The customer supplies floor robots to a large appliance brand, which reopens the contract every year. They need a robot vacuum with a roller mop, 200,000 a year, for the docking station that they already make. Because suppliers may change at each round, every motor, bearing and cell we buy needs a possible second source.

**What it must do**
- Measure at most 390 mm across and 110 mm high, and weigh at most 6 kg.
- Drive at 0.3 m/s, cross 20 mm door sills, stop at stairs, and survive hitting furniture at full speed.
- Run 3.3 h on a charge at the quiet setting on hard floor, and reach 17 kPa of sealed suction at full power.
- Mop to within 10 mm of a wall alongside, pressing with at least 8 N. Over carpet the wet roller must stand 12 mm clear of the floor.
- Carry 180 ml of dust and 100 ml of clean water, and take its dirty water up again instead of spreading it.
- Let the user remove brush, mop roller and dust container without tools.
- Meet IEC 60335-2-2, in homes at 5 to 40 °C, with hair, grit and splashes.

**The station, from the floor and the robot's centre line**
- Charging pads: 54 mm up, 12 mm to either side; 14.4 V pack, 3 A at most.
- Water filling: 36 mm up, 15 mm to the robot's right. Homing beacon: 36 mm up, 15 mm to its left.
- Drain pin: 42 mm to the right, 24 mm in from the docked rear face; it pushes up by 2.5 mm.
- It sucks the dust out through the robot's floor opening.

**Our side**
We are a plastics moulder with an assembly hall. Our moulds take side cores from three directions at most. Assembly is by hand with power drivers, and nobody on the line adjusts anything.

---

**What the floor and the furniture do to it**

I take 5.3 kg, or 52 N, as the working mass. At 0.3 m/s it carries 0.5 × 5.3 × 0.3² = 0.24 J into a table leg. On a sill, each wheel has to raise about half the weight, 26 N. While mopping, the roller takes load off the wheels and drags on them. With full tanks and the mop lifted, the rear is at its heaviest.

**Stacking a lifting roller under the height limit**

The roller is 48 mm across and lies 94 mm behind the axle. The top of its carriage is 51.5 mm above the floor and rises 15 mm to 66.5 mm, under a bay roof at 68.5 mm. The slide and its motors lie above that roof, and the top cover ends at 98 mm. The dust bin stands between main brush and mop, the tanks lie behind the mop next to the station, and battery and board lie in front.

**Reaching the wall from a round body**

A fixed roller is the simple choice. Its rear edge lies 118 mm behind the axle. Even in a body of the full 390 mm, the half-width there is √(195² − 118²) = 155 mm, which is 40 mm short of the widest point. So the carriage slides 54 mm to the right. With its end cap touching a wall, the pile ends 7.5 mm from that wall.

The slider runs on two 6 mm steel rods spanning 119 mm. A 10 N load in the middle of one bends it 0.03 mm. The rack pinion has a 5.6 mm pitch radius, so 0.05 N m gives about 8.9 N. A stationary roller at 10 N and friction of 0.6 needs 6 N.

**Seeing without a turret**

A lidar on the roof sees all round, but its 15.5 mm on a 98 mm body makes 113.5 mm, over the limit. It therefore sits at the front and looks through a dark window in the bumper. The robot must turn to see behind itself.

**Getting over a 20 mm sill**

A 70 mm tyre meets the edge at 65°, so climbing by grip alone needs friction of tan 65° = 2.1. A 100 mm tyre, about the largest that fits, still needs 1.3. Each wheel therefore gets a climbing lever. The sill pushes it into mesh with a pinion on the axle, and it swings down and lifts the wheel.

The ratio is 52:12. The wheel's rated 0.38 N m becomes 1.65 N m, or about 32 N at the tip, against the 26 N needed. At the 1 N m peak the pinion's teeth carry 167 N. On 3 mm of width at module 1, that is 167 / (3 × 1 × 0.3) = 185 MPa, far beyond a plastic gear, so lever and pinion are die-cast zinc. Zinc yields near 220 MPa but tires far lower; a life test must show whether the pinion has to be steel.

**Wheels on their own gearboxes**

Each trailing arm is also the gear case and lets the wheel drop 30 mm. Four stages give 63:1. The motor's 7,500 rpm and 0.008 N m become 118 rpm and, after losses, 0.38 N m. Mop drag of 6 N plus 2.7 N for starting at 0.5 m/s² needs 0.15 N m a wheel. Acetal gears run against nylon ones throughout. The axle turns in two 686 bearings.

**Brush, throat and air**

The main brush, 40 by 148 mm, hangs in a housing that floats on trunnions. A crank lifts it about 10 mm. The 385 motor through 8.3:1 gives 1,150 rpm; we run it at 1,000. The throat is 60 by 13 mm, so 18 l/s passes at 23 m/s. A rubber flap in the bin bends inward for our fan and outward for the station's.

The port from bin to fan is only 25 by 10.5 mm. At 18 l/s that means 69 m/s and nearly 3 kPa of dynamic pressure. The duct must fit under the deck, so open flow will stay below the fan's rating. If pick-up tests fall short, the port must be widened.

**Wetting, wringing and pressing the roller**

Eight nozzles wet the pile. A steel scraper wrings its whole length into a tray, and an air pump draws the waste tank down so that it sucks the tray empty. The gear motor lies inside the roller and gives 0.3 N m. Floor drag of 6 N at 24 mm takes 0.14 N m, leaving the rest for the scraper.

Two springs and the carriage's weight press with about 10 N, an estimate to be tested. The lift guides stand 26.4 mm behind the roller's axis. There the moments of the floor's push and drag cancel when drag is about half the push, so the sleeves should not bind. The lift motor's 0.15 N m on an 8.25 mm crank gives 18 N.

**Keeping the nose down**

I estimate the centre of mass at only 9.5 mm ahead of the axle: 5.3 × 9.5 = 50 kg mm. Full tanks take away about 0.17 × 150 = 25.5. Six steel plates beside the caster, 0.21 kg at 126 mm, supply 26 of that 50. Without them nothing would hold the caster down.

**Mouldings for 200,000 a year**

This volume pays for a mould for every plastic piece.
- Chassis, covers and bumper are PC-ABS, for knocks.
- Tanks are ABS, welded shut.
- Brush housing, gear cases and mop carriage are glass-filled PBT, which holds bearing seats true when wet.
- Wheel arms are glass-filled nylon.

Most upright walls have 0.6° of draft. Openings face the mould's draw or a slide; the dust bin needs slides from three directions. The carriage's guide bores are drilled in a jig, because draft would let the pins tilt.

The bumper gives 2.5 mm against a light leaf spring and stops on 5 mm pegs. The spring takes up little of the 0.24 J, so pegs and shell take the blow; each 100 N puts some 9 MPa on the root of a single peg.

**Power and leads**

Eight 18650 cells hold 14.4 × 6.4 = 92 Wh. A 15 A fuse protects the pack and a 10 A fuse the fan. A main switch under the top cover cuts every load. Most leads run to one board, those from the rear beside the bin, with loops at wheel arms, brush and mop. The mop's hoses loop over the slide.

**Building and servicing it**

Brush and wheel modules are built aside and dropped into the chassis, then the tanks and the mop's slide. The mop carriage goes in from below. Pumps, fan and board follow, then upper shell, bumper, battery and bottom cover. The three lift cranks find their zero against moulded stops, so nobody sets them.

The top cover lifts off its magnets and the bin comes out by a wire bail. The brush guard has two latches. The mop's end cap pulls off and the roller slides out. The battery lies behind eight screws.

**Check against the brief**

- Size: met for the body; 353 mm across of 390, 98 mm high of 110. The side brush's soft bristles reach some 55 mm past the rim.
- Mass: met; 5.3 kg, or 5.5 with full tanks, of 6.
- Speed: met; 118 rpm on a 70 mm tyre gives 0.43 m/s, against 0.3.
- Sill: missed as drawn. The screw heads under the bumper are only 20.1 mm up, and the nose has no lever; it must slide up on the belly's sloped edge and then on the caster's domed fork. The dome is about 85° steep where the edge meets it, some 16.5 mm up, which is too steep to slide up. It must be made flatter; then nose and levers are to be tested.
- Stairs: to be tested. The front sensors see an edge 28 mm before the caster reaches it, and the normal ramp of 0.5 m/s² would take 90 mm to stop. Every stair sensor therefore overrides it with 2 m/s²: 0.3² / (2 × 2) = 0.023 m, which leaves 5 mm for the sensors to respond. This takes 5.3 × 2 = 10.6 N, or 0.19 N m a wheel, half the rated 0.38. The right rear has no sensor, because the mop is there; backing up freely, the robot could fall on someone below. Its program therefore lets it back up only at 0.1 m/s and along the track that it has just driven, at the station too.
- Furniture impact: to be tested; pegs and shell take most of the blow. If they crack, rubber buffers must stop the bumper first.
- Running time: to be tested; 3.3 h allows 28 W on average. Brush and roller at rated load take 13 W at their shafts alone, so a power budget must first set their speeds and the fan's.
- Suction: to be tested; the fan is rated at 19.5 kPa.
- Wall distance: met with the cap touching, at 7.5 mm. That leaves 2.5 mm for steering along the wall, which is to be tested.
- Mop pressure: to be tested; about 10 N expected.
- Carpet clearance: met on firm carpet; 15 mm, less what the wheels sink in, which may be 3 mm at most. How far they sink must be measured; the roof allows only 2 mm more lift.
- Dust and clean water: met; about 220 ml against 180, and 106 ml up to the level probe against 100.
- Dirty water: to be tested; the waste tank holds only some 60 ml, so the robot may have to drain before its clean water is gone. When its probe stops the air pump, the program must also stop the wetting, or the tray spills.
- Removal without tools: met for brush, roller and bin. The side brush has one screw.
- Station: met on positions; emptying the bin is to be tried on it. At 3 A, charging takes over two hours.
- Second source: met for bearings, cells and brushed motors; missed for the fan, which is a special unit. Before release, its size, mounts, plug and air data must go into a drawing of our own, to which a second maker qualifies a fan; that costs another round of samples and suction tests.
- IEC 60335-2-2: to be tested.
- Heat, cold, hair, grit and splashes: to be tested. Lithium cells may usually charge only up to 45 °C, so the pack's warming in a 40 °C room must be worked out.
- Our moulds: met; no part needs slides from more than three directions.
- Our line: nothing needs adjusting, but power drivers alone won't do; it also takes presses, gluing, ultrasonic welding and heat-staking. Will the hall buy all of these, or must the welded parts come in ready joined? A press and a staking tool it needs in any case, for the caster's stem and the bumper's switches are joined in the chassis itself. The two floor-sensor plugs can be swapped; this harms nothing but mixes up the sensors, so the final test covers each stair sensor in turn.

The model below still lacks these changes: the caster's flatter dome, the fan's own drawing and, in its control notes, the hard stop at stairs, the limits on backing up and the wetting's stop.

design.py (build123d, millimetres) builds the pieces and their assembly, and ends with product, the parts list, where each made piece names the folder of its shop programs. Its other words: bodies: what moves as one, the first standing still; joins: how the copies of a body hold; joints: a tree, each at 0 in the pose drawn; stops: copies that meet at the end of a range; couples: gears, screws, belts and cables; followers: pushed along until they touch; rolls: how it runs on the floor; springs: their two ends; cables: drawn only; order: each copy with the way it comes from, and how far; show: about six seconds of the product at work; along: threaded on before the wire is fixed; bends: pressed aside as the other moves; limbs: a latch, tab or flap that bends as part of its piece; yearly: how many are made in a year; spec: the ratings, loads, sizes and flows of such a product; drives: what moves each axis. Part 1 of 5:

FILE: design.py
"""Robot vacuum with roller mop. The caster end, the front, is -y; side brush and mop opening lie on the robot's right, -x."""

import functools
import math

from build123d import *


# ---- mouldings and screws
DRAFT = 0.6
WALL = 3  # floors of chassis and bottom cover
BAY_WALL = 2.7  # upright walls of chassis and wheel housings
THIN = 2  # modules
PILOT, CLEAR, BOSS = 2.3, 3.3, 6.2  # for 2.9 thread-forming screws
PILOT_S, CLEAR_S, BOSS_S = 1.75, 2.6, 5  # for 2.2 thread-forming screws
GRIP = 0.04  # what a pressed pin is larger than its hole
SEAT = 0.99  # hole over pin, for thin pins in glass-filled plastics

# ---- body
HEIGHT = 98
BELLY_Z, BELLY_R = 12, 143  # the flat of the belly
LIP_Z, LIP_R = 20, 167  # where its cone ends
SKIRT_R, TUB_R, FRONT_R = 175, 172.3, 165.5
SKIRT_Y = 10.5  # the rear skirt begins here
TUB_Y = SKIRT_Y + 2.7
RAISED_Z = 24  # underside of the chassis above the bottom cover
FLOOR_Z = RAISED_Z + WALL
SEAM_X, SEAM_Y = 102.8, 48.4  # seam of the bottom cover behind the wheels
DECK_Z, DECK_TOP, DECK_SEAT = 92, 94.8, 93.2
LID_R, LID_Z = 165, 95.7
LEDGE_R, LEDGE_Z, APRON_Z = 161.5, 92.6, 68  # the deck's step, on which the bumper's rim rides, and its apron above the lidar's band
COVER_SCREWS = [(-65, -127), (65, -127), (-88, -77.5), (107, -77.5), (-110, 30.5), (110, 30.5), (-153.5, 27), (153.5, 27)]
REAR_TOWERS, REAR_TOWER_Z = [(-79, 144), (79, 144)], 80
FRONT_TOWERS = [(-61, -136.5), (91, -101)]
WALL_TOP, WELL_TOP, KERB_TOP = 82, 66, 38
SIDE_WALLS, REAR_WALLS = [(74, 103), (56, 64), (-64, -57), (-95, -89.5)], [(123, 151), (-151, -143)]  # degrees from the front, toward the left
KERBS, APRONS = [(14, 35), (44, 57), (-23, -14)], [(18.5, 55.5), (-37, -18.5), (-89, -70)]
FLOOR_RIBS = [((-28, -118), (-28, -107)), ((-26, -137), (-58, -137)), ((79, -69), (96, -69))]
BULKHEADS, BULKHEAD_TOP = [((79, -88), (137.8, -88)), ((104, -71.5), (104, -101)), ((79, -101), (128.4, -101)), ((-62, -69), (-96, -69))], 70  # they part the lidar's bay and the board from the brush's
DECK_RIB_R, DECK_RIB_Z, DECK_ARCS = 150, 84, [(19, 62), (84, 100), (141, 150), (-40, -28), (-62, -52), (-110, -84)]
DECK_RIBS = [((84, -118), (84, -139)), ((84, -112), (120, -112)), ((112, -84), (112, -119)), ((100, -84), (140, -84)), ((126, 8), (150, 8)), ((126, -12), (126, 34)), ((112, 112), (128, 96))]
COVER_RIBS = [((31, -111), (100, -111)), ((84, -69), (84, -124)), ((84, -90), (124, -90)), ((-65, -69), (-65, -120)), ((-31, -111), (-65, -111)), ((-65, -70), (-98, -70)), ((84, -70), (124, -70))]
HOOD_POSTS = [(140, -12), (140, 28)]
MAGNETS = [(-138, -62), (138, -62), (-140, 66), (140, 66)]
MAGNET_Z, MIDDLE_REST = 93, (10, -8)
KEY_Y, KEY_ARM, KEY_WIDE, KEY_ANGLES = -100, 33, 9, (90, -32, -148)
LABEL = (-56, 56, -105.5, -71)
HATCH = (-68, -24, -60, -30)  # over the vision computer's sockets
BAY_BEVELS = [(9.2, 14.5, -97.5, 97.5), (51.3, 46, -102, 65), (127.2, 129.8, -66, 55)]  # at the bays' edges: from y, to y, and their ends in x
VENT, WEEP = (82, 77.5), (80, 97)
CLIFFS = [(-46.5, -151), (46.5, -151), (-139, -75.5), (139, -75.5), (137, 86.5)]
CLIFF_L, CLIFF_W, CLIFF_Z, CLIFF_SEAT = 15.5, 8, 18.4, 22.3
CARPET_AT, CARPET_D = (-50, -125.5), 13
GRILLE_Y, GRILLE_Z, GRILLE_PITCH = 17, 31, 3.6
SPEAKER_AT = (-158.5, 30, 48)
AERIAL_X, AERIAL_Z = -126, 66  # on the back of the right wheel housing
DOCK_X, DOCK_Z, DOCK_FLAT, RIM_Z = 72, 66, 175.5, 28
CONTACT_X, CONTACT_Z, REFILL_AT, RECEIVER_AT = 12, 54, (-15, 36), (15, 36)
CONTACT_HALF, CONTACT_HIGH, CONTACT_LEG, CONTACT_T, CONTACT_R = 5.5, 8, 6, 0.5, 1

# ---- bumper
BUMPER_R, BUMPER_END, BUMPER_TOP, BUMPER_TRAVEL = 176.5, 1.5, 95, 2.5
BUMPER_IN, END_R = 172.5, 5  # its inner face, and the rounding of its ends and the skirt's
RIM_IN, BUMPER_FAN = 164.5, 50  # its rim's inner edge, and how many degrees to either side of straight back it can give way
STRIP_Z, STRIP_TOP, STRIP_SCREW_R = 21.9, 23.8, 171.3
STRIP_SCREWS = (-87, -65, -29, -10, 10, 37.5, 65, 87)  # degrees from the front, toward the left
PEG_R, PEG_D, PEG_PLAY, PEG_ANGLES = 160, 5, 0.35, (-80, 45, 80)
BAND = (-102, 140, 39, 66)  # x and z of the lidar's window
CAMERA_HOLE = (-43.5, 43.5, 58, 83)
EDGE_HOLE = (-59, -12, 31, 67)  # y and z
LEAF_Y, LEAF_T, LEAF_HIGH, LEAF_FLAT, LEAF_ARM, LEAF_BEND = -161.5, 0.3, 7, 20, 25, 11
LEAF_FOOT, LEAF_SCREW, LEAF_TAB, LEAF_R = 9.5, 5, 9, 1.5
SWITCHES_AT = [(160.4, -27.3), (160.85, 39.2)]
LIDAR_AT, LIDAR_Z, LIDAR_SCREWS = (0, -143), 43, [(-21, -130), (21, -130)]
CAMERA_Y, CAMERA_Z, CAMERA_SCREWS = -166, 60, [(-46, -151), (46, -151)]
EDGE_ANGLE, EDGE_SCREW, EDGE_EAR_Z = -80, (-160, -7), 34

# ---- wheels; the arm's own coordinates are y and z about the axle, and x outward from its outer face
TRACK, TYRE_D, TYRE_W, BLOCKS, RIM_D = 273, 70, 22, 18, 58
AXLE_Z = TYRE_D / 2
ARM_X, ARM_DEEP, ARM_DROP = 124.5, 11.5, 31
PIVOT, WHEEL_MOTOR = (-57, -3), (-48, 25)
ARM_R = 18.5
ARM_SCREWS = [(8, -20), (-47, -11), (-20, 25), (-59, 32)]
AXLE_AF, AXLE_HEAD, AXLE_SHANK = 8, (-7.5, -3.5), [(0, -3.5), (3, -3.5), (3, 11.5), (2.75, 12), (2.75, 20.5), (2.25, 21), (0, 21)]
HORN_ANGLE, HORN_R, HORN_W, HORN_TIP_T = 93, 55, 4, 3.5
ARM_PIVOT, THIRD_OUT = (4, 56, 6.5), 0.7  # the pivot pin, and how far the third gear's pin stands out
WELL_IN, WELL_OUT, WELL_FRONT, WELL_REAR = 100.5, 148.5, -64.7, 40
WELL = [(WELL_OUT, -47), (127, -47), (127, WELL_FRONT), (WELL_IN, WELL_FRONT), (WELL_IN, 10), (SEAM_X, 10), (SEAM_X, 24.5), (121.5, 24.5), (121.5, WELL_REAR), (WELL_OUT, WELL_REAR)]
HOOD_OUT, HOOD_REAR, HOOD_Z = 151, 38, 76
HOOD_EARS, HOOD_EAR_Z = [(123, -73.5), (112, 44.6), (140, 44.6)], 34
SPRING_X, SPRING_END = ARM_X - ARM_DEEP + HORN_TIP_T / 2, (35, 82)
DROP_SWITCH = (127, -24.7)
LEVER_EDGE, LEVER_W, LEVER_T = [(-51.5, -9.5), (-24, -20.5), (-11.5, -29.5), (-8.5, -29.4), (-3.5, -24.3)], -19.7, 3  # tip, waist, knee and heel
EDGE_T, GRIP_DEEP, GRIP_KEYS = 1.5, (3.6, 2.6, 4, 4, 3), [(-46.5, -9.3), (-10.3, -27.2)]  # its thin edge, and the rubber that is keyed on it
LEVER_STAGE, LEVER_WAY, LEVER_SWING, LEVER_RISE, LEVER_POST = (1, 12, 52), 117, 42, 2.1, 5  # its internal sector, and where its pivot lies from the axle
LEVER_FREE = 13  # degrees between its first tooth and the pinion at rest
LEVER_STOP, LEVER_STOP_D, LEVER_EYE, LEVER_ANCHOR, EYE_R = (-8, -16.2), 3.5, (-4, 30), (18, 14), 2.8

# ---- gears, none of which shows: module, teeth of the pinion, teeth of the wheel
STAGES = [(0.5, 12, 40), (0.6, 12, 30), (0.8, 12, 33), (0.8, 13, 36)]
SIDE_STAGES = [*STAGES[:2], (0.8, 12, 23)]
BRUSH_STAGES = [(0.8, 13, 46), (0.8, 12, 28)]
SHIFT, BACKLASH, GEAR_ROOM = 0.35, 0.1, 14
RACK_MODULE, RACK_PINION = 0.8, 14
MOTOR_SCREW = 8.5
CRANK_TIP, CRANK_OVER = 2.8, 5  # a lift crank is homed against a stop, so many degrees past its lowest place

# ---- caster
CASTER_Y, CASTER_WELL_D, CASTER_ROOF = -132.5, 51, 29.5
FORK_D, ROLLER_D, ROLLER_W, TRAIL = 48, 20, 21, 10
STEM_D, SLEEVE_TOP = 5, 39
CASTER_STEM = (STEM_D, 17.5, 8)  # diameter, length and head

# ---- side brush, drawn lifted
SIDE_AT = (-112.5, -111)
DISH_R, RECESS_R, RECESS_Z = 56, 34.5, 29
HUB_D, HUB_Z, HUB_TOP, SIDE_ARM_Z, SIDE_LIFT = 25, 21, 43, 17.5, 11
SIDE_CASE_Z = 46.4
SIDE_LID_Z = SIDE_CASE_Z + THIN + GEAR_ROOM
SIDE_SCREWS = [(-114, -93), (-99.5, -125), (-68, -103.5)]
SIDE_LIFT_AT = (-91.5, -115.5, 73)
SPINDLE_AF, SPINDLE_Z, SPINDLE_L = 5.5, 23, 60
TUFT_ROOTS, TUFT_DROP = [(-25, -20.5), (-18, -15)], 8.5  # lowered, the floor bends the tips by 2.8

# ---- main brush
BRUSH_X, BRUSH_Y, BRUSH_D, BRUSH_L, BRUSH_TWIST = -5, -38, 40, 148, 50
BRUSH_Z = BRUSH_D / 2
BAY_X, BAY_REAR = 97.5, 9.2
GUARD_X, GUARD_FRONT, GUARD_REAR, GUARD_Z, GUARD_TOP = 96.5, -62.8, 8.6, 3.5, 16
MOUTH = (-81, 71, -56, -24.5)
LATCH_IN, LATCH_OUT, LATCH_Y = 34.7, 58.3, (-11, 4)  # from the brush's middle
GUARD_DIMPLES, GUARD_SEAMS = (78, -56.5), (-86, 79, 84.7)
BRUSH_TUBE = (20, 1)  # diameter and wall
CHAMBER_R, CHAMBER_END, GEARCASE_X, GEARCASE_DEEP = 21.2, -83, 77.5, 14.5
THROAT_W, THROAT_Z, THROAT_END, THROAT_BEAD, NOTCH, NOTCH_Z, BELLOWS_END = 60, (26, 39), 1, 17.3, 38, 19, 11
TRUNNION, TRUNNION_D, BRUSH_SWING, BRUSH_CRANK_UP = (0, 24.3), 5, (-2, 15), 96
BED_X, BED_HALF, TRUNNION_END = 94.4, 5, 100  # the lugs of chassis and wheel housings that hold the trunnions
DRIVE_AF, DRIVE_PLAY, DRIVE_LAND, BRUSH_TILT = 5.5, 0.45, 2, 10  # the square that drives the brush, which is swung so many degrees to take it out
GEARCASE_SCREWS = [(-16.5, 21), (16.5, 21)]
GEARCASE_LUGS = [(18.5, -1), (18, 38), (-11, 51.5)]
BRUSH_CRANK_R, BRUSH_SAG = 12.5, 2.5  # the crank lets the tongue sink so far, and the guard's felts ride on the floor

# ---- mop
MOP_Y, MOP_D, MOP_L, MOP_END, PILE = 94, 48, 178, 52.5, 5
MOP_Z, MOP_START = MOP_D / 2, MOP_END - MOP_L
MOP_TUBE, PILE_SEAM = (MOP_D - 2 * PILE, 1.5), 0.1
MOP_SLIDE, MOP_LIFT, MOP_SAG = 54, 15, 1.5  # it can sink so far, and so bears on the floor
MOP_BAY = [(-190, 51.3), (65.3, 51.3), (65.3, 112), (55, 127.2), (-190, 127.2)]
ROOF_Z = 68.5
ROOF_TOP = ROOF_Z + WALL
CAR_OUT, CAR_IN, CAR_FRONT, CAR_REAR, CAR_Z, CAR_TOP = -131, 61.2, 53, 125.5, 9, 51.5
CAR_CEILING = CAR_TOP - THIN
CAP_Y, CAP_R, CAP_HOOKS, CAP_RIBS = 73, 21, (79, 106), (75.5, 110)
TRAY_Y, TRAY_TOP, TRAY_DRY = (55.4, 68.6), 27, -97
TRAY_WALL, TRAY_LIP, GUTTER_Z = 1.2, 71, 21.6  # its lip lies in the pile
COMB_X, COMB_PITCH = -117.5, 20.2
BUTTON_X, BUTTON_L, BUTTON_TRAVEL, BUTTON_FIT = -125, 12.5, 4, 5.3
WALL_WHEEL_AT, WALL_WHEEL_D, WALL_WHEEL_PIN = (-118, 119.5), 12, (3, 12.5, 5.5)
HOLDER_FACE, HOLDER_LUGS, HOLDER_D = -18, (25, 155), 34
HOLDER_RIBS = (-5.5, 4.5)
SEAL_X, SEAL_T, LEAD_D, LEAD_GAP = 50, 3.5, 1.3, 5  # the plug behind the roller's motor, and the leads through it
DRIVER_X, DRIVER_AF, DRIVER_L = HOLDER_FACE - 5.5, 12, 11
# the guides stand behind the roller, where the moments of the floor's push and of its drag cancel
GUIDE_PINS, GUIDE_PIN, GUIDE_TOP, SPRING_SEAT, GUIDE_SLEEVE = [(-50, 120.4), (-10, 120.4)], (4, 56, 6.5), 90, 80, (34, 63)
GUIDE_BORE = 4.2  # drilled after moulding, so that it has no draft
SCRAPER_Z, SCRAPER_SCREWS = 32, [(-116 + 53 * k, 68) for k in range(4)]
SCRAPER_X, SCRAPER_Y, SCRAPER_T, SCRAPER_LIP = (MOP_START, MOP_END), (64.4, 70.9), 0.5, 4.5
BLADE, BLADE_RISE = 4, 30
NOZZLE_Y, NOZZLES, FEED_X = 77, 8, -36
SUCTION_AT, SUCTION_Z, SUCTION_PIPE = (-24, 60.2), 13, (5, 0.5, 45)  # diameter, wall and length
LEAD_AT, LEAD_HOLE = (-12.5, 60), 8  # it passes the roller motor's two-pole plug
SLIDER_X, SLIDER_Y, SLIDER_Z, RACK_Y = (-68, -3), (53.6, 127.2), 72, (115.5, 120.5)
ROD_Y, ROD_Z, ROD_D, ROD_SEAT, FRAME_WALL, ROD_LUG = (68, 110), 77.6, 6, 6.08, 4, 5  # the rods slip into the frame, and ribs of the chassis shut them in
FRAME_X = (SLIDER_X[0] - MOP_SLIDE, SLIDER_X[1])
FRAME_EARS, FRAME_EAR_Z = [(FRAME_X[0] - 9, 60), (FRAME_X[0] - 9, 96), (FRAME_X[1] + 9, 58), (34, 104)], 79
ROOF_HOLES = [(-95, -7, 55, 107.5), (-109.5, -4.5, 115, 125.6)]
MOP_LIFT_AT, MOP_SLIDE_AT, HANGER_X = (-36, 92, 79), (15, 111.5, 82), -24.8

# ---- battery, board, air and water, none of which shows
BATTERY, BATTERY_BAY, BATTERY_ROOF = (136, 38, 38), (-60.5, 77.5, -105.8, -66.4), 54.5
BATTERY_TOP = BATTERY_ROOF + WALL
BATTERY_HOLE = (-20, -80)
BRUSH_LIFT_AT = (74, -76.5, BATTERY_TOP + 5)
BOARD, BOARD_Z, BOARD_T = [(-56, -67), (-56, -131), (-47, -140), (68, -140), (77, -131), (77, -67)], 73, 1.6
BOARD_SCREWS = [(-50, -72.5), (36, -72.5), (-36, -128), (50, -124)]
SWITCH_AT, TOUCH_D = (-33, -99), 7
SOCKETS = {"roller": (-42, -71.5), "mop lift": (-32, -71.5), "waste probe": (-21, -71.5), "dock": (-10.5, -80.5), "battery": (4.5, -80.5), "fan": (23.5, -80.5),
           "computer": (46, -71.5), "water": (55.5, -71.5), "air": (63, -71.5), "receiver": (44.5, -78.5), "rear cliff": (53, -78.5), "clean probe": (61, -78.5),
           "slide": (72, -83), "left wheel": (72, -98), "brush": (72, -110.5), "brush lift": (72, -120.5),
           "right wheel": (-51.5, -87), "side brush": (-51.5, -103), "side lift": (-51.5, -113.5), "edge": (-51.5, -125),
           "right bumper": (-26, -135.5), "right floor": (-15, -135.5), "lidar": (20, -135.5), "left floor": (34.6, -135.5), "left bumper": (44, -135.5)}
SINK_AT, SINK_L, SINK_Z, SINK_BASE, FINS, FIN_PITCH, FIN_T, FIN_HIGH = (-32, -19), 116, 80, 3.5, 7, 8.7, 1.6, 16
SINK_SCREWS, COMPUTER_SCREWS = ([(SINK_AT[0] + i * reach, SINK_AT[1] + j * 2.5 * FIN_PITCH) for i in (-1, 1) for j in (-1, 1)] for reach in (52, 33))
BIN, BIN_Z, BIN_TOP, BIN_WALL = (-92, 60, 12.6, 48.4), BELLY_Z + WALL, 90, 2
FILTER_Z, FILTER_T, SEAL_GAP, SEAL_HIGH = 66, 10, 1.2, 2.2
LUG_HALF, BAIL_Z, BAIL_D, BAIL_REACH, BAIL_OUT, BAIL_HOOK, BAIL_BENDS = 3.5, 93.2, 1.6, 21, 2.8, 2, (2, 4)
FLAP_T, FLAP_HEM = 1, 6
FAN_AT, FAN_R, FAN_Z, FAN_EAR_Z, FAN_TOP, FAN_WAY = (102, 84), 33, 27, 30, 68, -20
FAN_EARS, GROMMET = (-60, 105, 230), (4.6, 6.2, 8.6, 2)  # its bore, waist, flanges and their height
HOOD_BACK, HOOD_SIDES, HOOD_HIGH, HOOD_SCREWS, HOOD_SEAT = 37.6, (-19.5, 19), (38, 87.5), [(32, -14), (32, 14)], 78  # the exhaust's hood, about the fan and along its outlet
EXHAUST_Y, EXHAUST_PITCH, EXHAUST_ROWS = 46.5, 4.4, [(42, 62), (64, 84)]
DUCT_X, DUCT_Z, DUCT_TOP, DUCT_EARS = 62.85, 75, 89.5, [(56, 60), (60, 84)]
PUMPS, PUMP_D, PUMP_L = [(73, 23.5), (88, 38)], 15, 33
TANK_Y, TANK_R, TANK_Z, TANK_WALL = 130.3, 168.5, 24, 1.8
CLEAN_X, CLEAN_TOP, CLEAN_PORTS = (-12, 72), 73, [(60, 141), (10, 152), (46, 151)]  # to the pump, from the station, and overflow
WASTE_X, WASTE_TOP, WASTE_PORTS, PORT_Z = (-72, -20), 84, [(144, 5.5, 3.3), (160, 3.5, 1.4)], 80  # y, diameter and bore: from the tray, and to the air pump
NECK_AT, NECK_D, NECK_TOP = (-47, 144), 20, 93.5
PROBES, PROBE_L = [((26, 153), CLEAN_TOP + 9.5), ((-30, 158), WASTE_TOP + THIN)], 12
STEM_Z, DRAIN_STEM, DRAIN_LIFT = 18, (3, 13, 5.5), 2.5
FOOT_X, FOOT_Y, FOOT_R, TANK_SCREW = 43, 155, 12.5, (29, 144)
BARB, BARB_D, BARB_BORE = 6.5, 3.5, 1.5  # spigots for silicone hose 2.5 x 3.5
WEIGHT, WEIGHT_SCREWS, WEIGHT_PLATES = [(30, -142), (63, -142), (90, -126), (90, -112), (30, -112)], [(37, -134), (78, -120)], 6


# ======== plane geometry
def polar(radius, degrees, about=(0, 0)):
    return about[0] + radius * math.cos(math.radians(degrees)), about[1] + radius * math.sin(math.radians(degrees))


def bearing(a, b):
    return math.degrees(math.atan2(b[1] - a[1], b[0] - a[0]))


def on_rim(radius, degrees):
    """A point so many degrees from the front, toward the left."""
    return polar(radius, degrees - 90)


def lean(height):
    return height * math.tan(math.radians(DRAFT))


def belly_z(at):
    """Height of the underside: the cone at the rim, and the dish round the side brush."""
    cone = (min(math.hypot(*at), LIP_R) - BELLY_R) * (LIP_Z - BELLY_Z) / (LIP_R - BELLY_R)
    dish = (DISH_R - math.dist(at, SIDE_AT)) * (HUB_Z - BELLY_Z) / (DISH_R - RECESS_R)
    return BELLY_Z + max(0, cone, dish)


def both(points):
    return [(side * x, y) for side in (-1, 1) for x, y in points]


def spot(at, degrees=0, z=0):
    return Pos(at[0], at[1], z) * Rot(0, 0, degrees)


# ======== outlines
def rect(x0, x1, y0, y1, r=0):
    with BuildSketch() as outline:
        with Locations(((x0 + x1) / 2, (y0 + y1) / 2)):
            if r:
                RectangleRounded(abs(x1 - x0), abs(y1 - y0), r)
            else:
                Rectangle(abs(x1 - x0), abs(y1 - y0))
    return outline.sketch


def disc(d, at=(0, 0)):
    with BuildSketch() as outline:
        with Locations(at):
            Circle(d / 2)
    return outline.sketch


def poly(points, r=0):
    area = sum(a[0] * b[1] - a[1] * b[0] for a, b in zip(points, points[1:] + points[:1]))
    with BuildSketch() as outline:
        Polygon(*(points if area > 0 else points[::-1]), align=None)
        if r:
            fillet(outline.vertices(), r)
    return outline.sketch


def hexagon(flats):
    return poly([polar(flats / math.sqrt(3), 60 * k) for k in range(6)])


def sector(start, end, radius=260):
    return poly([(0, 0), *(on_rim(radius, start + (end - start) * k / 4) for k in range(5))])


def hull(*circles, grow=0):
    """The outline stretched round circles (centre, radius)."""
    outer = [max(circles, key=lambda c: c[0][0] * math.cos(k / 100) + c[0][1] * math.sin(k / 100) + c[1]) for k in range(628)]
    ring = [c for c, before in zip(outer, outer[-1:] + outer) if c != before]
    normals = [bearing(a, b) - math.degrees(math.acos((ra - rb) / math.dist(a, b))) for (a, ra), (b, rb) in zip(ring, ring[1:] + ring[:1])]
    with BuildSketch() as outline:
        with BuildLine():
            for k, (centre, radius) in enumerate(ring):
                after, radius_after = ring[(k + 1) % len(ring)]
                CenterArc(centre, radius + grow, normals[k - 1], (normals[k] - normals[k - 1]) % 360)
                Line(polar(radius + grow, normals[k], centre), polar(radius_after + grow, normals[k], after))
        make_face()
    return outline.sketch


def gear(module, teeth, shift):
    """Involute teeth of 20 degrees; the first points along +x."""
    pressure = math.radians(20)
    pitch = module * teeth / 2
    base, tip, root = pitch * math.cos(pressure), pitch + module * (1 + shift), pitch - module * (1.25 - shift)
    start = max(base, root)

    def half(radius):
        roll = math.acos(min(base / radius, 1))
        return math.degrees((math.pi / 2 + 2 * shift * math.tan(pressure) - BACKLASH) / teeth + math.tan(pressure) - pressure - math.tan(roll) + roll)

    flank = [start, 0.6 * start + 0.4 * tip, tip] if start - root > 0.05 else [root, (root + tip) / 2, tip]
    edges = []
    for k in range(teeth):
        at, following = 360 * k / teeth, 360 * (k + 1) / teeth
        for way in (-1, 1):
            edges.append(Edge.make_three_point_arc(*(polar(r, at + way * half(r)) for r in flank)))
            if flank[0] > root:
                edges.append(Edge.make_line(polar(root, at + way * half(start)), polar(start, at + way * half(start))))
        edges.append(Edge.make_line(polar(tip, at - half(tip)), polar(tip, at + half(tip))))
        edges.append(Edge.make_line(polar(root, at + half(flank[0])), polar(root, following - half(flank[0]))))
    return Face(Wire(edges))


def pinion(stage):
    return gear(stage[0], stage[1], SHIFT)


def gearwheel(stage):
    return gear(stage[0], stage[2], -SHIFT)


def apart(stage):
    return stage[0] * (stage[1] + stage[2]) / 2


def meshed(stages, axes):
    """The angle at which each gear of a train stands, so that their teeth mesh."""
    angles = [0]
    for (_, small, large), a, b in zip(stages, axes, axes[1:]):
        angles.append(bearing(a, b) + 180 + 180 / large - (angles[-1] - bearing(a, b)) * small / large)
    return angles


def ratio(stages):
    return math.prod(large / small for _, small, large in stages)


# ======== features
ALONG_X = Plane((0, 0, 0), x_dir=(0, 1, 0), z_dir=(1, 0, 0))  # outlines in y and z
ALONG_Y = Plane.XZ  # outlines in x and z; heights count toward the front


def pad(outline, z0, z1, draft=DRAFT, on=Plane.XY):
    """The outline, drawn at z0, extruded to z1; it narrows on its way by the draft."""
    way = math.copysign(1, z1 - z0)
    solid = Solid.extrude(outline.face().moved(Pos(0, 0, z0)), (0, 0, z1 - z0))
    if draft:
        sides = [face for face in solid.faces() if abs(face.normal_at().Z) < 0.5]
        solid = solid.draft(sides, Plane((0, 0, z0), z_dir=(0, 0, way)), draft)
    return on.location * solid


def post(at, d, z0, z1, draft=DRAFT, on=Plane.XY):
    """A boss or a cored hole, d across at z0."""
    base, high = Plane((*at, z0), x_dir=(1, 0, 0), z_dir=(0, 0, z1 - z0)), abs(z1 - z0)
    return on.location * (Solid.make_cone(d / 2, d / 2 - high * math.tan(math.radians(draft)), high, base) if draft else Solid.make_cylinder(d / 2, high, base))


def pin(at, d, z0, z1, on=Plane.XY):
    return post(at, d, z0, z1, 0, on)


def pilot(at, d, mouth, end):
    """A deep, drafted hole for a thread-forming screw, which grips in its first 4 mm."""
    return post(at, d + 2 * lean(2), mouth, end)


def block(x0, x1, y0, y1, z0, z1):
    return pad(rect(x0, x1, y0, y1), z0, z1, 0)


def turned(profile, at=(0, 0), seam=90):
    """A profile of (radius, z), revolved about an upright axis."""
    return spot(at, seam) * Solid.revolve(Plane.XZ.location * poly(profile).face(), 360, Axis.Z)


def cut(*solids):
    add(list(solids), mode=Mode.SUBTRACT)


def keep(solid):
    add(solid, mode=Mode.INTERSECT)


def tower(at, z0, z1):
    """A tall screw boss, and the core that hollows it from below with its pilot hole."""
    neck = z1 - 9
    return ([post(at, 9.6 + 2 * lean(neck - z0), z0, neck), post(at, BOSS + 0.2, neck, z1)],
            [post(at, 6 + 2 * lean(neck - z0), z0 - WALL, neck - THIN), pin(at, PILOT, neck - THIN, z1)])


def micro_place(at, degrees):
    """Place of a micro gear motor that lies on its flat: its face at the point, its shaft toward that direction."""
    return Location(Plane(at, x_dir=(*polar(1, degrees + 90), 0), z_dir=(*polar(1, degrees), 0)))


def clamp_screws(at, degrees):
    return [polar(8.8, degrees + way, polar(-15, degrees, at)) for way in (-90, 90)]


def cradle(at, degrees, floor):
    """Seat of a micro gear motor on a floor: two screw bosses, ribs under it and a stop at its face; and the pilot holes."""
    seat, here = at[2] - 5, spot(at, degrees)
    solids = [post(p, BOSS_S + 2 * lean(seat + 10 - floor), floor, seat + 10) for p in clamp_screws(at, degrees)]
    solids.append(here * pad(rect(0, 1.4, -5, 5), seat + 1.2, floor, -DRAFT))
    if seat > floor + 0.1:
        solids += [here * pad(rect(x - 0.9, x + 0.9, -w, w), floor, seat) for x, w in ((-4, 5), (-15, 7.5))]
    return solids, [pilot(p, PILOT_S, seat + 10, max(floor, seat - 2)) for p in clamp_screws(at, degrees)]


def stop_y(at, throw):
    """Where the stop of a lift crank stands."""
    return at[1] - throw * math.sin(math.radians(CRANK_OVER)) - CRANK_TIP


def crank_stop(at, throw, x0, x1, floor):
    return pad(rect(x0, x1, stop_y(at, throw) - 3, stop_y(at, throw)), at[2] - throw + 0.3, floor, -DRAFT)


def switch_pegs(place):
    """Their ends stand out of the switch, and are heat-staked over it."""
    return [place * pin((x, 0), 2 + GRIP, 0, 7) for x in (-3.25, 3.25)]


# ======== places worked out from the sizes
def meeting(a, ra, b, rb):
    """Where two circles cross, to the left of the line from a to b."""
    d = math.dist(a, b)
    return polar(ra, bearing(a, b) + math.degrees(math.acos((ra * ra + d * d - rb * rb) / (2 * ra * d))), a)


THIRD = polar(apart(STAGES[3]), 170)
SECOND = polar(apart(STAGES[2]), 175, THIRD)
FIRST = meeting(WHEEL_MOTOR, apart(STAGES[0]), SECOND, apart(STAGES[1]))
LEVER_AT = polar(LEVER_STAGE[0] * (LEVER_STAGE[2] - LEVER_STAGE[1]) / 2, LEVER_WAY)
WHEEL_AXES = [WHEEL_MOTOR, FIRST, SECOND, THIRD, (0, 0)]
WHEEL_MOTOR_TURN = bearing(WHEEL_MOTOR, FIRST) + 90
SIDE_SECOND = polar(apart(SIDE_STAGES[2]), 35, SIDE_AT)
SIDE_FIRST = polar(apart(SIDE_STAGES[1]), 60, SIDE_SECOND)
SIDE_MOTOR = polar(apart(SIDE_STAGES[0]), 25, SIDE_FIRST)
SIDE_AXES, SIDE_MOTOR_TURN = [SIDE_MOTOR, SIDE_FIRST, SIDE_SECOND, SIDE_AT], 115
BRUSH_IDLER = (0, apart(BRUSH_STAGES[1]))
BRUSH_MOTOR = (0, BRUSH_IDLER[1] + apart(BRUSH_STAGES[0]))
BRUSH_AXES = [BRUSH_MOTOR, BRUSH_IDLER, (0, 0)]
FAN_SCREWS = [polar(FAN_R + 6, a, FAN_AT) for a in FAN_EARS]
FAN_SEAT = FAN_EAR_Z + 3 + GROMMET[3] - 0.3  # the screws seat on the bosses, and squeeze the grommets
ON_FAN = spot(FAN_AT, FAN_WAY)
HOOD_BOSSES = [tuple((ON_FAN * Pos(at)).position)[:2] for at in HOOD_SCREWS]
BIN_MIDDLE = (sum(BIN[:2]) / 2, sum(BIN[2:]) / 2)
LEAF_AT = (0, LEAF_Y - LEAF_T / 2, FLOOR_Z + 0.3)
LEAF_BOSS = (0, LEAF_AT[1] + LEAF_SCREW)
CLIFF_PLACES = [spot(at, bearing((0, 0), at) + 90, 1.4 * (at[1] > 0)) for at in CLIFFS]
BUMPER_SWITCHES = [spot(on_rim(r, a), a + 180, FLOOR_Z) for r, a in SWITCHES_AT]
DROP_SWITCHES = [spot(DROP_SWITCH, 180, HOOD_Z), Pos(-DROP_SWITCH[0], DROP_SWITCH[1], HOOD_Z + 5.8) * Rot(180, 0, 0)]
COLLAR_Z = SIDE_LIFT_AT[2] + SIDE_LIFT / 2 + 2
MOP_CRANK_R = (MOP_LIFT + MOP_SAG) / 2
MOP_CRANK_AT, BRUSH_CRANK_AT = (math.degrees(math.acos(1 - sag / throw)) for sag, throw in ((MOP_SAG, MOP_CRANK_R), (BRUSH_SAG, BRUSH_CRANK_R)))  # from their lowest places, as drawn
HANGER_Z = MOP_LIFT_AT[2] - MOP_CRANK_R + MOP_SAG + 2
TONGUE_Z = BRUSH_LIFT_AT[2] - BRUSH_CRANK_R + BRUSH_SAG + 2
RACK_Z = MOP_SLIDE_AT[2] - RACK_MODULE * RACK_PINION / 2


def cover_seat(at):
    return round(belly_z(at) + 3.3, 1)


# ======== chassis, covers and bumper
def belly(up=0, top=LID_Z):
    """All that lies above the underside, or above a skin of that thickness on it."""
    return turned([(0, BELLY_Z + up), (BELLY_R, BELLY_Z + up), (LIP_R, LIP_Z + up), (180, LIP_Z + up), (180, top), (0, top)])


def tub_plan():
    return disc(2 * FRONT_R) + (disc(2 * TUB_R) & rect(-TUB_R, TUB_R, TUB_Y, 190, END_R - 2))


def raised_plan(gap=0):
    """Where the bottom cover lies."""
    half = [(190, -190), (190, SEAM_Y - gap), (SEAM_X + gap, SEAM_Y - gap), (SEAM_X + gap, 10 - gap), (WELL_IN + gap, 10 - gap), (WELL_IN + gap, WELL_FRONT - 0.3 - gap)]
    return poly(half + [(-x, y) for x, y in half[::-1]])


def bevel(edge, to, x0, x1):
    """The slope from the belly up to a bay's edge."""
    over = edge + math.copysign(0.5, edge - to)
    return pad(poly([(2 * to - edge, BELLY_Z - 2), (over, BELLY_Z - 2), (over, BELLY_Z + 2 * (over - to) / (edge - to))]), x0, x1, 0, ALONG_X) & pad(rect(x0 + 0.1, x1 - 0.1, -190, 190), BELLY_Z - 1, LIP_Z)


def ring_wall(radius, z0, z1, spans):
    """Stretches of a round wall that stands on z0."""
    wall = post((0, 0), 2 * radius, z0, z1) - post((0, 0), 2 * (radius - 2.4 - 2 * lean(abs(z1 - z0))), z0, z1, -DRAFT)
    return [wall & pad(sector(*span), z0, z1) for span in spans]


def mop_bay():
    return pad(poly(MOP_BAY), BELLY_Z - 1, ROOF_Z)


def foot_plan(side, grow=0):
    """The U in which a tank shows in the belly."""
    return hull(((side * FOOT_X, FOOT_Y), FOOT_R), ((side * FOOT_X, FOOT_Y + 30), FOOT_R), grow=grow) & disc(2 * (LIP_R + 0.4 + grow))


def cliff_socket(place):
    return place * pad(rect(-CLIFF_L / 2 - 1.6, CLIFF_L / 2 + 1.6, -CLIFF_W / 2 - 1.6, CLIFF_W / 2 + 1.6, 2), BELLY_Z, CLIFF_SEAT)


def cliff_window(place):
    return place * pad(rect(-CLIFF_L / 2 - 0.3, CLIFF_L / 2 + 0.3, -CLIFF_W / 2 - 0.3, CLIFF_W / 2 + 0.3, 1), BELLY_Z - 2, CLIFF_SEAT + 0.5)


@functools.cache
def make_chassis():
    x0, x1, y0, y1 = BATTERY_BAY
    caster, bin_lean = (0, CASTER_Y), lean(BIN_TOP - BIN_Z + 1)
    outside = pad(tub_plan(), BELLY_Z - 1, LID_Z) & belly()
    low = [(190, 190), (190, SEAM_Y + WALL), (SEAM_X - WALL, SEAM_Y + WALL), (SEAM_X - WALL, BAY_REAR + WALL)]
    towers = [tower(at, FLOOR_Z, DECK_Z) for at in FRONT_TOWERS] + [tower(at, FLOOR_Z, BOARD_Z) for at in BOARD_SCREWS[2:]]
    lift_seat, lift_pilots = cradle(BRUSH_LIFT_AT, 0, BATTERY_TOP)
    with BuildPart() as chassis:
        # tub: low at the rear, raised over the bottom cover, with a rim inside the skirt
        add(outside & block(-180, 180, -180, 180, 0, RIM_Z))
        cut(pad(raised_plan(), BELLY_Z - 1, RAISED_Z))
        cut(pad(poly(low + [(-x, y) for x, y in low[::-1]]), RIM_Z, BELLY_Z) & post((0, 0), 2 * (TUB_R - WALL), RIM_Z + 1, BELLY_Z) & belly(WALL))
        cut(post((0, 0), 2 * (TUB_R - WALL), RIM_Z + 1, FLOOR_Z), block(-180, 180, -180, TUB_Y + 2, FLOOR_Z, RIM_Z))
        # bays that open downward: mop, battery, caster, side brush
        bay = [(-190, MOP_BAY[0][1] - BAY_WALL), (MOP_BAY[1][0] + BAY_WALL, MOP_BAY[0][1] - BAY_WALL), (MOP_BAY[2][0] + BAY_WALL, MOP_BAY[2][1] + 0.9), (MOP_BAY[3][0] + 1.4, MOP_BAY[3][1] + BAY_WALL), (-190, MOP_BAY[3][1] + BAY_WALL)]
        add(pad(poly(bay), BELLY_Z, ROOF_TOP) & outside)
        add([pad(rect(x0 - BAY_WALL, x1 + BAY_WALL, y0 - BAY_WALL, y1 + 1.7, 4), FLOOR_Z, BATTERY_TOP), post(caster, CASTER_WELL_D + 2 * WALL, FLOOR_Z, CASTER_ROOF + WALL)])
        add((post(SIDE_AT, 2 * (RECESS_R + WALL), FLOOR_Z, RECESS_Z + WALL) + post(SIDE_AT, HUB_D + 2.5 + 2 * WALL, RECESS_Z + WALL, SIDE_CASE_Z)) & outside)
        # bosses that reach down to the belly: shell screws, tank screws, fan, rear cliff sensor, vent
        add([solid & belly(1) for solid in (
            *(post(at, 13, BELLY_Z, REAR_TOWER_Z + THIN) for at in REAR_TOWERS),
            *(post(at, 9.8, BELLY_Z, TANK_Z) for at in both([TANK_SCREW])),
            *(post(at, BOSS + 1, BELLY_Z, FAN_EAR_Z - GROMMET[3]) for at in FAN_SCREWS),
            cliff_socket(CLIFF_PLACES[4]), post(VENT, 10.5, BELLY_Z, BELLY_Z + WALL + 1.5))])
        cut(pad(raised_plan(), BELLY_Z - 1, RAISED_Z), mop_bay(), pad(rect(x0, x1, y0, y1, 2), RAISED_Z - 1, BATTERY_ROOF), post(caster, CASTER_WELL_D, RAISED_Z - 1, CASTER_ROOF),
            post(SIDE_AT, 2 * RECESS_R, RAISED_Z - 1, RECESS_Z), pad(hull((SIDE_AT, HUB_D / 2 + 1.2), (polar(20, 225, SIDE_AT), HUB_D / 2 + 1.2)), RECESS_Z - 1, HUB_TOP + 1))
        # openings for the brush and the wheels, the bevels at the bays, the bellows' notch and the trunnions' beds
        wheel = [(WELL_IN, WELL_FRONT), (143, WELL_FRONT), (WELL_OUT + 0.5, -58), (WELL_OUT + 0.5, HOOD_REAR), (121.5, HOOD_REAR), (121.5, 24.5), (SEAM_X, 24.5), (SEAM_X, 10), (WELL_IN, 10)]
        cut(pad(rect(-BAY_X, BAY_X, WELL_FRONT - 0.3, BAY_REAR), BELLY_Z - 1, RIM_Z), pad(rect(-BAY_X, BAY_X, WELL_FRONT - 2, 0), BELLY_Z - 1, RAISED_Z),
            *(pad(poly([(side * x, y) for x, y in wheel]), RIM_Z, RAISED_Z, 0) for side in (-1, 1)))
        cut(*(bevel(*edge) for edge in BAY_BEVELS))
        add([pad(rect(side * BED_X, side * (BAY_X + 1), -BED_HALF, BED_HALF), FLOOR_Z, TRUNNION[1] - 5.1) for side in (-1, 1)])
        bed = hull((TRUNNION, TRUNNION_D / 2 + 0.1), ((TRUNNION[0], RIM_Z), TRUNNION_D / 2 + 0.15))
        cut(pad(rect(BRUSH_X - NOTCH, BRUSH_X + NOTCH, 0, 20), RIM_Z, NOTCH_Z), pad(bed, -WELL_IN - 1, WELL_IN + 1, 0, ALONG_X))
        # screw bosses, sleeves, sockets and ribs; none shows
        add([*(post(at, BOSS + 0.2, RAISED_Z, cover_seat(at) + THIN) for at in COVER_SCREWS),
             *(post(at, BOSS + 0.2, FLOOR_Z, cover_seat(at) + 10.5) for at in COVER_SCREWS if cover_seat(at) + 10.5 > FLOOR_Z + 0.5),
             *(post(at, BOSS + 0.2, FLOOR_Z, HOOD_EAR_Z) for at in both(HOOD_EARS)), post(EDGE_SCREW, BOSS + 0.2, FLOOR_Z, EDGE_EAR_Z),
             *(post(at, BOSS + 0.4, FLOOR_Z if math.dist(at, SIDE_AT) > RECESS_R else RECESS_Z + WALL, SIDE_CASE_Z) for at in SIDE_SCREWS),
             *(post(at, BOSS + 0.2, CASTER_ROOF + 1, LIDAR_Z) for at in LIDAR_SCREWS), post(caster, STEM_D + 4.6, CASTER_ROOF + WALL, SLEEVE_TOP),
             *(post(at, BOSS + 0.4, BATTERY_TOP, BOARD_Z) for at in BOARD_SCREWS[:2]),
             *(post(at, BOSS + 0.2, ROOF_TOP, FRAME_EAR_Z) for at in FRAME_EARS), *(post(at, BOSS + 0.2, ROOF_TOP, FRAME_EAR_Z) for at in DUCT_EARS),
             *(post(at, BOSS + 0.2, RAISED_Z, belly_z(at) + 4.2) for at in WEIGHT_SCREWS), *(post(at, GROMMET[0] + 0.1, FAN_EAR_Z - GROMMET[3], FAN_SEAT) for at in FAN_SCREWS),
             *(post(at, BARB_D, BELLY_Z + WALL, BELLY_Z + WALL + 8) for at in (VENT, WEEP)), crank_stop(BRUSH_LIFT_AT, BRUSH_CRANK_R, x1 + 1, BRUSH_LIFT_AT[0] + 10, FLOOR_Z),
             pad(rect(MOP_SLIDE_AT[0] - 6, MOP_SLIDE_AT[0] + 6, *RACK_Y), ROOF_TOP, SLIDER_Z - 0.1, 0),  # it backs the rack under the pinion
             *(solid for solids, _ in towers for solid in solids), *lift_seat])
        add([*(post(at, PUMP_D + 7.4, BIN_Z, BIN_Z + 12) for at in PUMPS), pad(rect(PUMPS[0][0] - 6.5, PUMPS[0][0] + 6.5, BAY_REAR + 1, PUMPS[0][1]), BIN_Z, BIN_Z + 12),
             pad(rect(SPEAKER_AT[0], SPEAKER_AT[0] + THIN, SPEAKER_AT[1] + 1, SPEAKER_AT[1] + 12), SPEAKER_AT[2], FLOOR_Z, -DRAFT),
             pad(rect(SPEAKER_AT[0], SPEAKER_AT[0] + THIN, SPEAKER_AT[1] - 12, SPEAKER_AT[1] - 7.5), SPEAKER_AT[2], FLOOR_Z, -DRAFT),
             pad(rect(-6, 6, LEAF_Y, LEAF_Y + 2), FLOOR_Z, FLOOR_Z + LEAF_HIGH), post(LEAF_BOSS, BOSS_S + 0.4, CASTER_ROOF + 1, LEAF_AT[2] + LEAF_FOOT),
             *(pin(on_rim(PEG_R, a), PEG_D, RAISED_Z, STRIP_Z + 0.1) for a in PEG_ANGLES),
             *(peg for place in BUMPER_SWITCHES for peg in switch_pegs(place))])
        # walls and kerbs behind the bumper and inside the skirt, the bin's well, and ribs on the floor; none shows
        add([*ring_wall(FRONT_R - 0.2, FLOOR_Z, WALL_TOP, SIDE_WALLS), *ring_wall(FRONT_R - 0.5, FLOOR_Z, KERB_TOP, KERBS), *ring_wall(TUB_R - 0.4, LIP_Z + 1, WALL_TOP, REAR_WALLS)])
        add([pad(rect(u, v, BAY_REAR + 0.05, BAY_REAR + WALL - 0.2), FLOOR_Z, WELL_TOP) for u, v in ((-BAY_X, BRUSH_X - NOTCH), (BRUSH_X + NOTCH, BAY_X))])
        add([pad(rect(x - 1.4, x + 1.4, BAY_REAR + 1, SEAM_Y + 2), BIN_Z - 1, WELL_TOP) for x in (BIN[0] + bin_lean - 1.5, BIN[1] + 1.6)])
        add([pad(rect(x - 1.3, x + 1.3, BIN[3] - bin_lean + 0.1, SEAM_Y + 2.4), BIN_Z - 1, WELL_TOP) for x in (-60, 30)])  # these and the right wall back the bin against its gaskets
        add([*(pad(rect(x + way * (FRAME_WALL + 0.2), x + way * (FRAME_WALL + 2.6), y - 2, y + 2), ROOF_TOP, ROD_Z + 2) for x, way in zip(FRAME_X, (-1, 1)) for y in ROD_Y),
             post(SIDE_FIRST, 4, RECESS_Z + 1, SIDE_CASE_Z - 0.1)])  # stops of the guide rods and a gear pin
        add([*(pad(hull((a, 0.9), (b, 0.9)), FLOOR_Z, FLOOR_Z + 9) for a, b in FLOOR_RIBS), *(pad(hull((a, 1.35), (b, 1.35)), FLOOR_Z, BULKHEAD_TOP) for a, b in BULKHEADS),
             pad(rect(x0 + 2, x1 - 2, y0 - 2, y0 + 0.6), BATTERY_TOP, BULKHEAD_TOP)])
        # holes
        cut(*(pin(at, PILOT, BELLY_Z, RIM_Z + 12) for at in COVER_SCREWS + WEIGHT_SCREWS), *(pin(at, PILOT, RAISED_Z + 1.2, HOOD_EAR_Z) for at in both(HOOD_EARS) + [EDGE_SCREW]),
            *(pin(at, PILOT, SIDE_CASE_Z - 10, SIDE_CASE_Z) for at in SIDE_SCREWS), pin(LEAF_BOSS, PILOT_S, CASTER_ROOF, RIM_Z + 12),
            *(pin(at, PILOT, CASTER_ROOF + WALL, LIDAR_Z) for at in LIDAR_SCREWS), *(pin(at, PILOT, BOARD_Z - 10, BOARD_Z) for at in BOARD_SCREWS[:2]),
            *(pin(at, PILOT, ROOF_Z + 1.5, FRAME_EAR_Z) for at in FRAME_EARS + DUCT_EARS), *(pin(at, PILOT_S, FAN_SEAT - 10, FAN_SEAT) for at in FAN_SCREWS),
            *(solid for _, solids in towers for solid in solids), *lift_pilots,
            *(post(at, 8.6, BELLY_Z, REAR_TOWER_Z) for at in REAR_TOWERS), *(pin(at, CLEAR, REAR_TOWER_Z, DECK_Z) for at in REAR_TOWERS),
            *(post(at, 6.1, BELLY_Z, TANK_Z - 3) for at in both([TANK_SCREW])), *(pin(at, CLEAR, TANK_Z - 3, TANK_Z) for at in both([TANK_SCREW])),
            *(post(at, PUMP_D + 4.1, BIN_Z + 12, BIN_Z) for at in PUMPS),
            post(caster, STEM_D + 0.28, CASTER_ROOF, SLEEVE_TOP), pin(SIDE_AT, 13, RECESS_Z, SIDE_CASE_Z), pin(VENT, 7, BELLY_Z, BELLY_Z + 1.5), *(pin(at, 1.8, BELLY_Z, RAISED_Z) for at in (VENT, WEEP)),
            *(pad(foot_plan(side, 0.35), BELLY_Z, TANK_Z - 0.5) for side in (-1, 1)), cliff_window(CLIFF_PLACES[4]),
            *(place * block(-3.8, 3.8, -2.6, 2.6, RAISED_Z, FLOOR_Z) for place in CLIFF_PLACES[:4]), pin(CARPET_AT, 9, RAISED_Z, FLOOR_Z),
            pad(rect(BATTERY_HOLE[0] - 12, BATTERY_HOLE[0] + 12, BATTERY_HOLE[1] - 6, BATTERY_HOLE[1] + 6, 2), BATTERY_ROOF, BATTERY_TOP, 0),
            *(pad(rect(*hole, 3), ROOF_Z, ROOF_TOP, 0) for hole in ROOF_HOLES), pin(BIN_MIDDLE, 10, BIN_Z - 0.4, BIN_Z))  # the last clears the bin's gate
    return chassis.part

def make_bottom_cover():
    slope = (DISH_R - RECESS_R) / (HUB_Z - BELLY_Z)
    dish = lambda up: turned([(0, 10), (DISH_R + slope * (2 + up), 10), (RECESS_R + up * 0.8, HUB_Z + up * 0.7), (RECESS_R + up * 0.8 - 0.1, RIM_Z), (0, RIM_Z)], SIDE_AT, 225)
    caster = (0, CASTER_Y)
    with BuildPart() as cover:
        add(belly(top=STRIP_TOP) - dish(0))
        cut(belly(WALL) - dish(WALL), pin((0, 0), 360, STRIP_Z - 0.1, RAISED_Z) - pin((0, 0), 2 * (PEG_R + 1), STRIP_Z - 0.1, RAISED_Z))  # the bumper's strips slide over its rim
        # collar of the caster well, screw cups, sensor sockets and ribs
        add([(solid & belly(1)) - dish(1) for solid in (
            post(caster, CASTER_WELL_D + 4.4, BELLY_Z, STRIP_TOP) & pad(rect(-40, 40, -190, BATTERY_BAY[2] + 0.4), BELLY_Z, STRIP_TOP), post(CARPET_AT, CARPET_D + 4.2, BELLY_Z, HUB_Z),
            *(post(at, 9.6, BELLY_Z, cover_seat(at) + THIN) for at in COVER_SCREWS), *(cliff_socket(place) for place in CLIFF_PLACES[:4]))])
        add([(pad(hull((a, 0.95), (b, 0.95)), BELLY_Z, STRIP_TOP) & belly(1)) - dish(1) for a, b in COVER_RIBS])
        keep(pad(tub_plan() & raised_plan(0.4), BELLY_Z - 1, RAISED_Z))
        cut(*(pad(poly([(side * x - side * (x < 105), y) for x, y in WELL], 1), BELLY_Z - 1, RAISED_Z) for side in (-1, 1)))
        cut(post(caster, CASTER_WELL_D + 0.3, BELLY_Z - 1, RAISED_Z), post(CARPET_AT, CARPET_D + 0.7, BELLY_Z - 1, RAISED_Z),
            *(post(at, 6.2, BELLY_Z - 1, cover_seat(at)) for at in COVER_SCREWS), *(pin(at, CLEAR, cover_seat(at), RAISED_Z) for at in COVER_SCREWS),
            *(cliff_window(place) for place in CLIFF_PLACES[:4]), CLIFF_PLACES[2] * block(-CLIFF_L, CLIFF_L, -CLIFF_W, CLIFF_W / 2 + 1.7, CLIFF_SEAT, RAISED_Z))
        # recess for the rating label, and the frames of the two front cliff windows
        cut(pad(rect(*LABEL, 3), BELLY_Z - 1, BELLY_Z + 0.3, 0),
            *(place * pad(rect(-11, 11, -5.1, 5.1, 1), BELLY_Z, RAISED_Z) - belly(0.9) for place in CLIFF_PLACES[:2]))
    return cover.part


def make_battery_pad():
    return flat_piece(rect(-60, 60, -10, 10, 2), 2)


def skirt(inset=0):
    """All that lies inside the rear skirt's outer face, or so far inside it."""
    return post((0, 0), 2 * (SKIRT_R - inset), LIP_Z, LID_Z)


def grille_holes():
    """The speaker's grille, cored from the right."""
    return [pin((GRILLE_Y + GRILLE_PITCH * (k + row % 2 / 2), GRILLE_Z + 3.2 * row), 1.8, -180, -165.5, ALONG_X) for row in range(12) for k in range(8)]


def exhaust_slots():
    """Cored from the left."""
    return [pad(rect(EXHAUST_Y + EXHAUST_PITCH * k - 1.3, EXHAUST_Y + EXHAUST_PITCH * k + 1.3, *row, 1.2), 180, 147, 0.2, ALONG_X) for k in range(9) for row in EXHAUST_ROWS]


def key_plan(grow=0):
    arms = [hull(((0, KEY_Y), KEY_WIDE * 0.62), (polar(KEY_ARM, a, (0, KEY_Y)), KEY_WIDE * 0.42), grow=grow) for a in KEY_ANGLES]
    return arms[0] + arms[1] + arms[2]


KEY_PEGS = [polar(KEY_ARM - 6, a, (0, KEY_Y)) for a in KEY_ANGLES]
DECK_SCREWS = FRONT_TOWERS + both(HOOD_POSTS)


@functools.cache
def make_upper_shell():
    shoulder = 90
    wall = SKIRT_R - lean(shoulder - LIP_Z)
    rear = turned([(0, LIP_Z), (SKIRT_R, LIP_Z), (wall, shoulder), (wall - 1, shoulder + 1.8), (167.5, LID_Z), (165.9, LID_Z), (165.7, DECK_TOP), (0, DECK_TOP)], seam=-90)
    room = turned([(0, LIP_Z - 1), (SKIRT_R - 2.3, LIP_Z - 1), (wall - 2.3, shoulder - 0.6), (167.5, DECK_Z), (0, DECK_Z)], seam=-90)
    (x0, x1, y0, y1), (x, y) = BIN, BIN_MIDDLE
    with BuildPart() as shell:
        add(rear & pad(rect(-SKIRT_R + 0.2, SKIRT_R - 0.2, SKIRT_Y, 190, END_R), LIP_Z, HEIGHT))
        add(post((0, 0), 2 * (FRONT_R + 1), 84, DECK_TOP))
        cut(room & pad(rect(2.5 - SKIRT_R, SKIRT_R - 2.5, SKIRT_Y + 2.3, 190, END_R - 2.3), LIP_Z - 1, HEIGHT))
        cut(post((0, 0), 2 * (FRONT_R + 0.6), LIP_Z - 1, 84), post((0, 0), 2 * (FRONT_R - 1.2), 83, DECK_Z) & block(-180, 180, -180, SKIRT_Y + 8, 0, HEIGHT))
        cut(pad(rect(-190, 190, SKIRT_Y + 4, 190), 83, DECK_Z) & post((0, 0), 2 * (FRONT_R + 2), 83, DECK_Z))
        cut(mop_bay(), pad(rect(-DOCK_X, DOCK_X, 140, 190), LIP_Z - 1, DOCK_Z))
        # the step for the bumper's rim, the apron under it, and the recess for the bin's bail; none shows
        add((post((0, 0), 2 * FRONT_R, DECK_Z, LEDGE_Z - 2.4, 0) - post((0, 0), 2 * (LEDGE_R - 2.2), DECK_Z, LEDGE_Z - 2.4, 0)) & block(-180, 180, -180, SKIRT_Y - 1, 0, HEIGHT))
        cut(block(-180, 180, -180, SKIRT_Y - 3.5, LEDGE_Z, HEIGHT) - pin((0, 0), 2 * LEDGE_R, LEDGE_Z, HEIGHT))
        add([(post((0, 0), 2 * (FRONT_R + 0.95), 84, APRON_Z) - post((0, 0), 2 * (FRONT_R - 1.15), 84, APRON_Z, -DRAFT)) & pad(sector(*span), 84, APRON_Z) for span in APRONS])
        cut(pad(rect(x0 - BAIL_OUT - 1.4, x1 + BAIL_OUT + 1.4, y - BAIL_REACH - 2, y + 2.5, 2), DECK_Z, DECK_TOP, 0))
        add([pad(rect(x0 + 3, x1 - 3, y - BAIL_REACH - 4, y0), BAIL_Z - BAIL_D / 2, DECK_Z - 1.6, 0), pad(rect(x - 17, x + 17, -4, y0, 1), DECK_Z, DECK_Z - 3.8)])
        cut(pad(rect(x - 15, x + 15, -2, y, 3), DECK_TOP, DECK_Z - 2))
        # ribs, bosses and magnet seats under the deck, rests for the top cover; none shows
        add([*ring_wall(DECK_RIB_R, DECK_Z, DECK_RIB_Z, DECK_ARCS), *(pad(hull((a, 1), (b, 1)), DECK_Z, DECK_RIB_Z + 1) for a, b in DECK_RIBS)])
        add([*(post(at, BOSS + 0.3, DECK_Z + 0.5, REAR_TOWER_Z + THIN) for at in REAR_TOWERS), *(post(at, BOSS + 0.2, DECK_Z, CAMERA_Z + 23) for at in CAMERA_SCREWS),
             *(post(at, 9.6, DECK_Z, MAGNET_Z - 4.6) for at in MAGNETS), *(post(at, 14, DECK_Z, DECK_Z - 1) for at in MAGNETS),
             *(post(polar(120, 22.5 + 45 * k), 3, DECK_TOP, LID_Z) for k in range(8)), post(MIDDLE_REST, 8, DECK_TOP, LID_Z),
             *(post(at, BOSS + 0.3, DECK_Z, SINK_Z) for at in SINK_SCREWS), *(post(at, BOSS + 0.3, DECK_Z, HOOD_SEAT + 2.5) for at in HOOD_BOSSES)])
        cut(*(pin(at, PILOT, CAMERA_Z, DECK_Z) for at in REAR_TOWERS + CAMERA_SCREWS + SINK_SCREWS + HOOD_BOSSES),
            *(pin(at, 6.1, MAGNET_Z - 3, DECK_TOP) for at in MAGNETS), *(pin(at, 9.8, MAGNET_Z, DECK_TOP) for at in MAGNETS),
            *(pin(at, CLEAR_S + 0.6, DECK_Z, DECK_TOP) for at in DECK_SCREWS), *(pin(at, 6.2, DECK_SEAT, DECK_TOP) for at in DECK_SCREWS),
            *(pin(at, 3, DECK_Z, DECK_TOP) for at in KEY_PEGS), pad(rect(x0 - 0.6, x1 + 0.6, y0 - 0.6, y1 + 0.6, 4), DECK_TOP, DECK_Z - 4),
            *(pad(outline, DECK_Z, DECK_TOP, 0) for outline in (rect(*HATCH, 4), disc(13, SWITCH_AT), disc(TOUCH_D + 2, (0, KEY_Y)), disc(NECK_D + 4, NECK_AT))))
        cut(*grille_holes(), *exhaust_slots())
    return shell.part


def make_top_cover():
    with BuildPart() as cover:
        add(turned([(0, LID_Z), (LID_R - 1.8, LID_Z), (LID_R - 1.7, DECK_TOP + 0.4), (LID_R, DECK_TOP + 0.4), (LID_R - 0.1, HEIGHT - 0.4), (LID_R - 0.5, HEIGHT), (0, HEIGHT)]))
        add([post(at, 9.3, LID_Z, MAGNET_Z + 0.1) for at in MAGNETS])
        cut(*(pin(at, 6.1, MAGNET_Z, MAGNET_Z + 3.1) for at in MAGNETS), pad(key_plan(0.3), LID_Z, HEIGHT, 0))
    return cover.part


def make_hatch_cap():
    """The chassis' three leads are plugged into the vision computer through the hatch that it closes."""
    x0, x1, y0, y1 = HATCH
    plan = lambda grow: rect(x0 - grow, x1 + grow, y0 - grow, y1 + grow, 4 + grow)
    with BuildPart() as cap:
        add([pad(plan(2), DECK_TOP, LID_Z - 0.1, 0), pad(plan(0.2), DECK_TOP, DECK_Z, 0)])
        cut(pad(plan(-1.6), DECK_Z, DECK_TOP - 0.8, 0))
    return cap.part


def make_touch_key():
    """The touch key: it stands on the deck and shows through the top cover. Its electrode is a spring on the main board."""
    with BuildPart() as key:
        add(pad(key_plan(), DECK_TOP, DECK_TOP + 2, 0))
        add(pad(key_plan(-0.3), DECK_TOP + 2, HEIGHT, 0))
        cut(pad(key_plan(-1.8), DECK_TOP, DECK_TOP + 1.2, 0))
        add([post(at, 2.5, DECK_TOP + 1.2, DECK_Z - 1) for at in KEY_PEGS])
    return key.part


def bumper_inside(inset=0):
    return post((0, 0), 2 * (BUMPER_IN - inset), BUMPER_TOP - THIN, STRIP_Z)
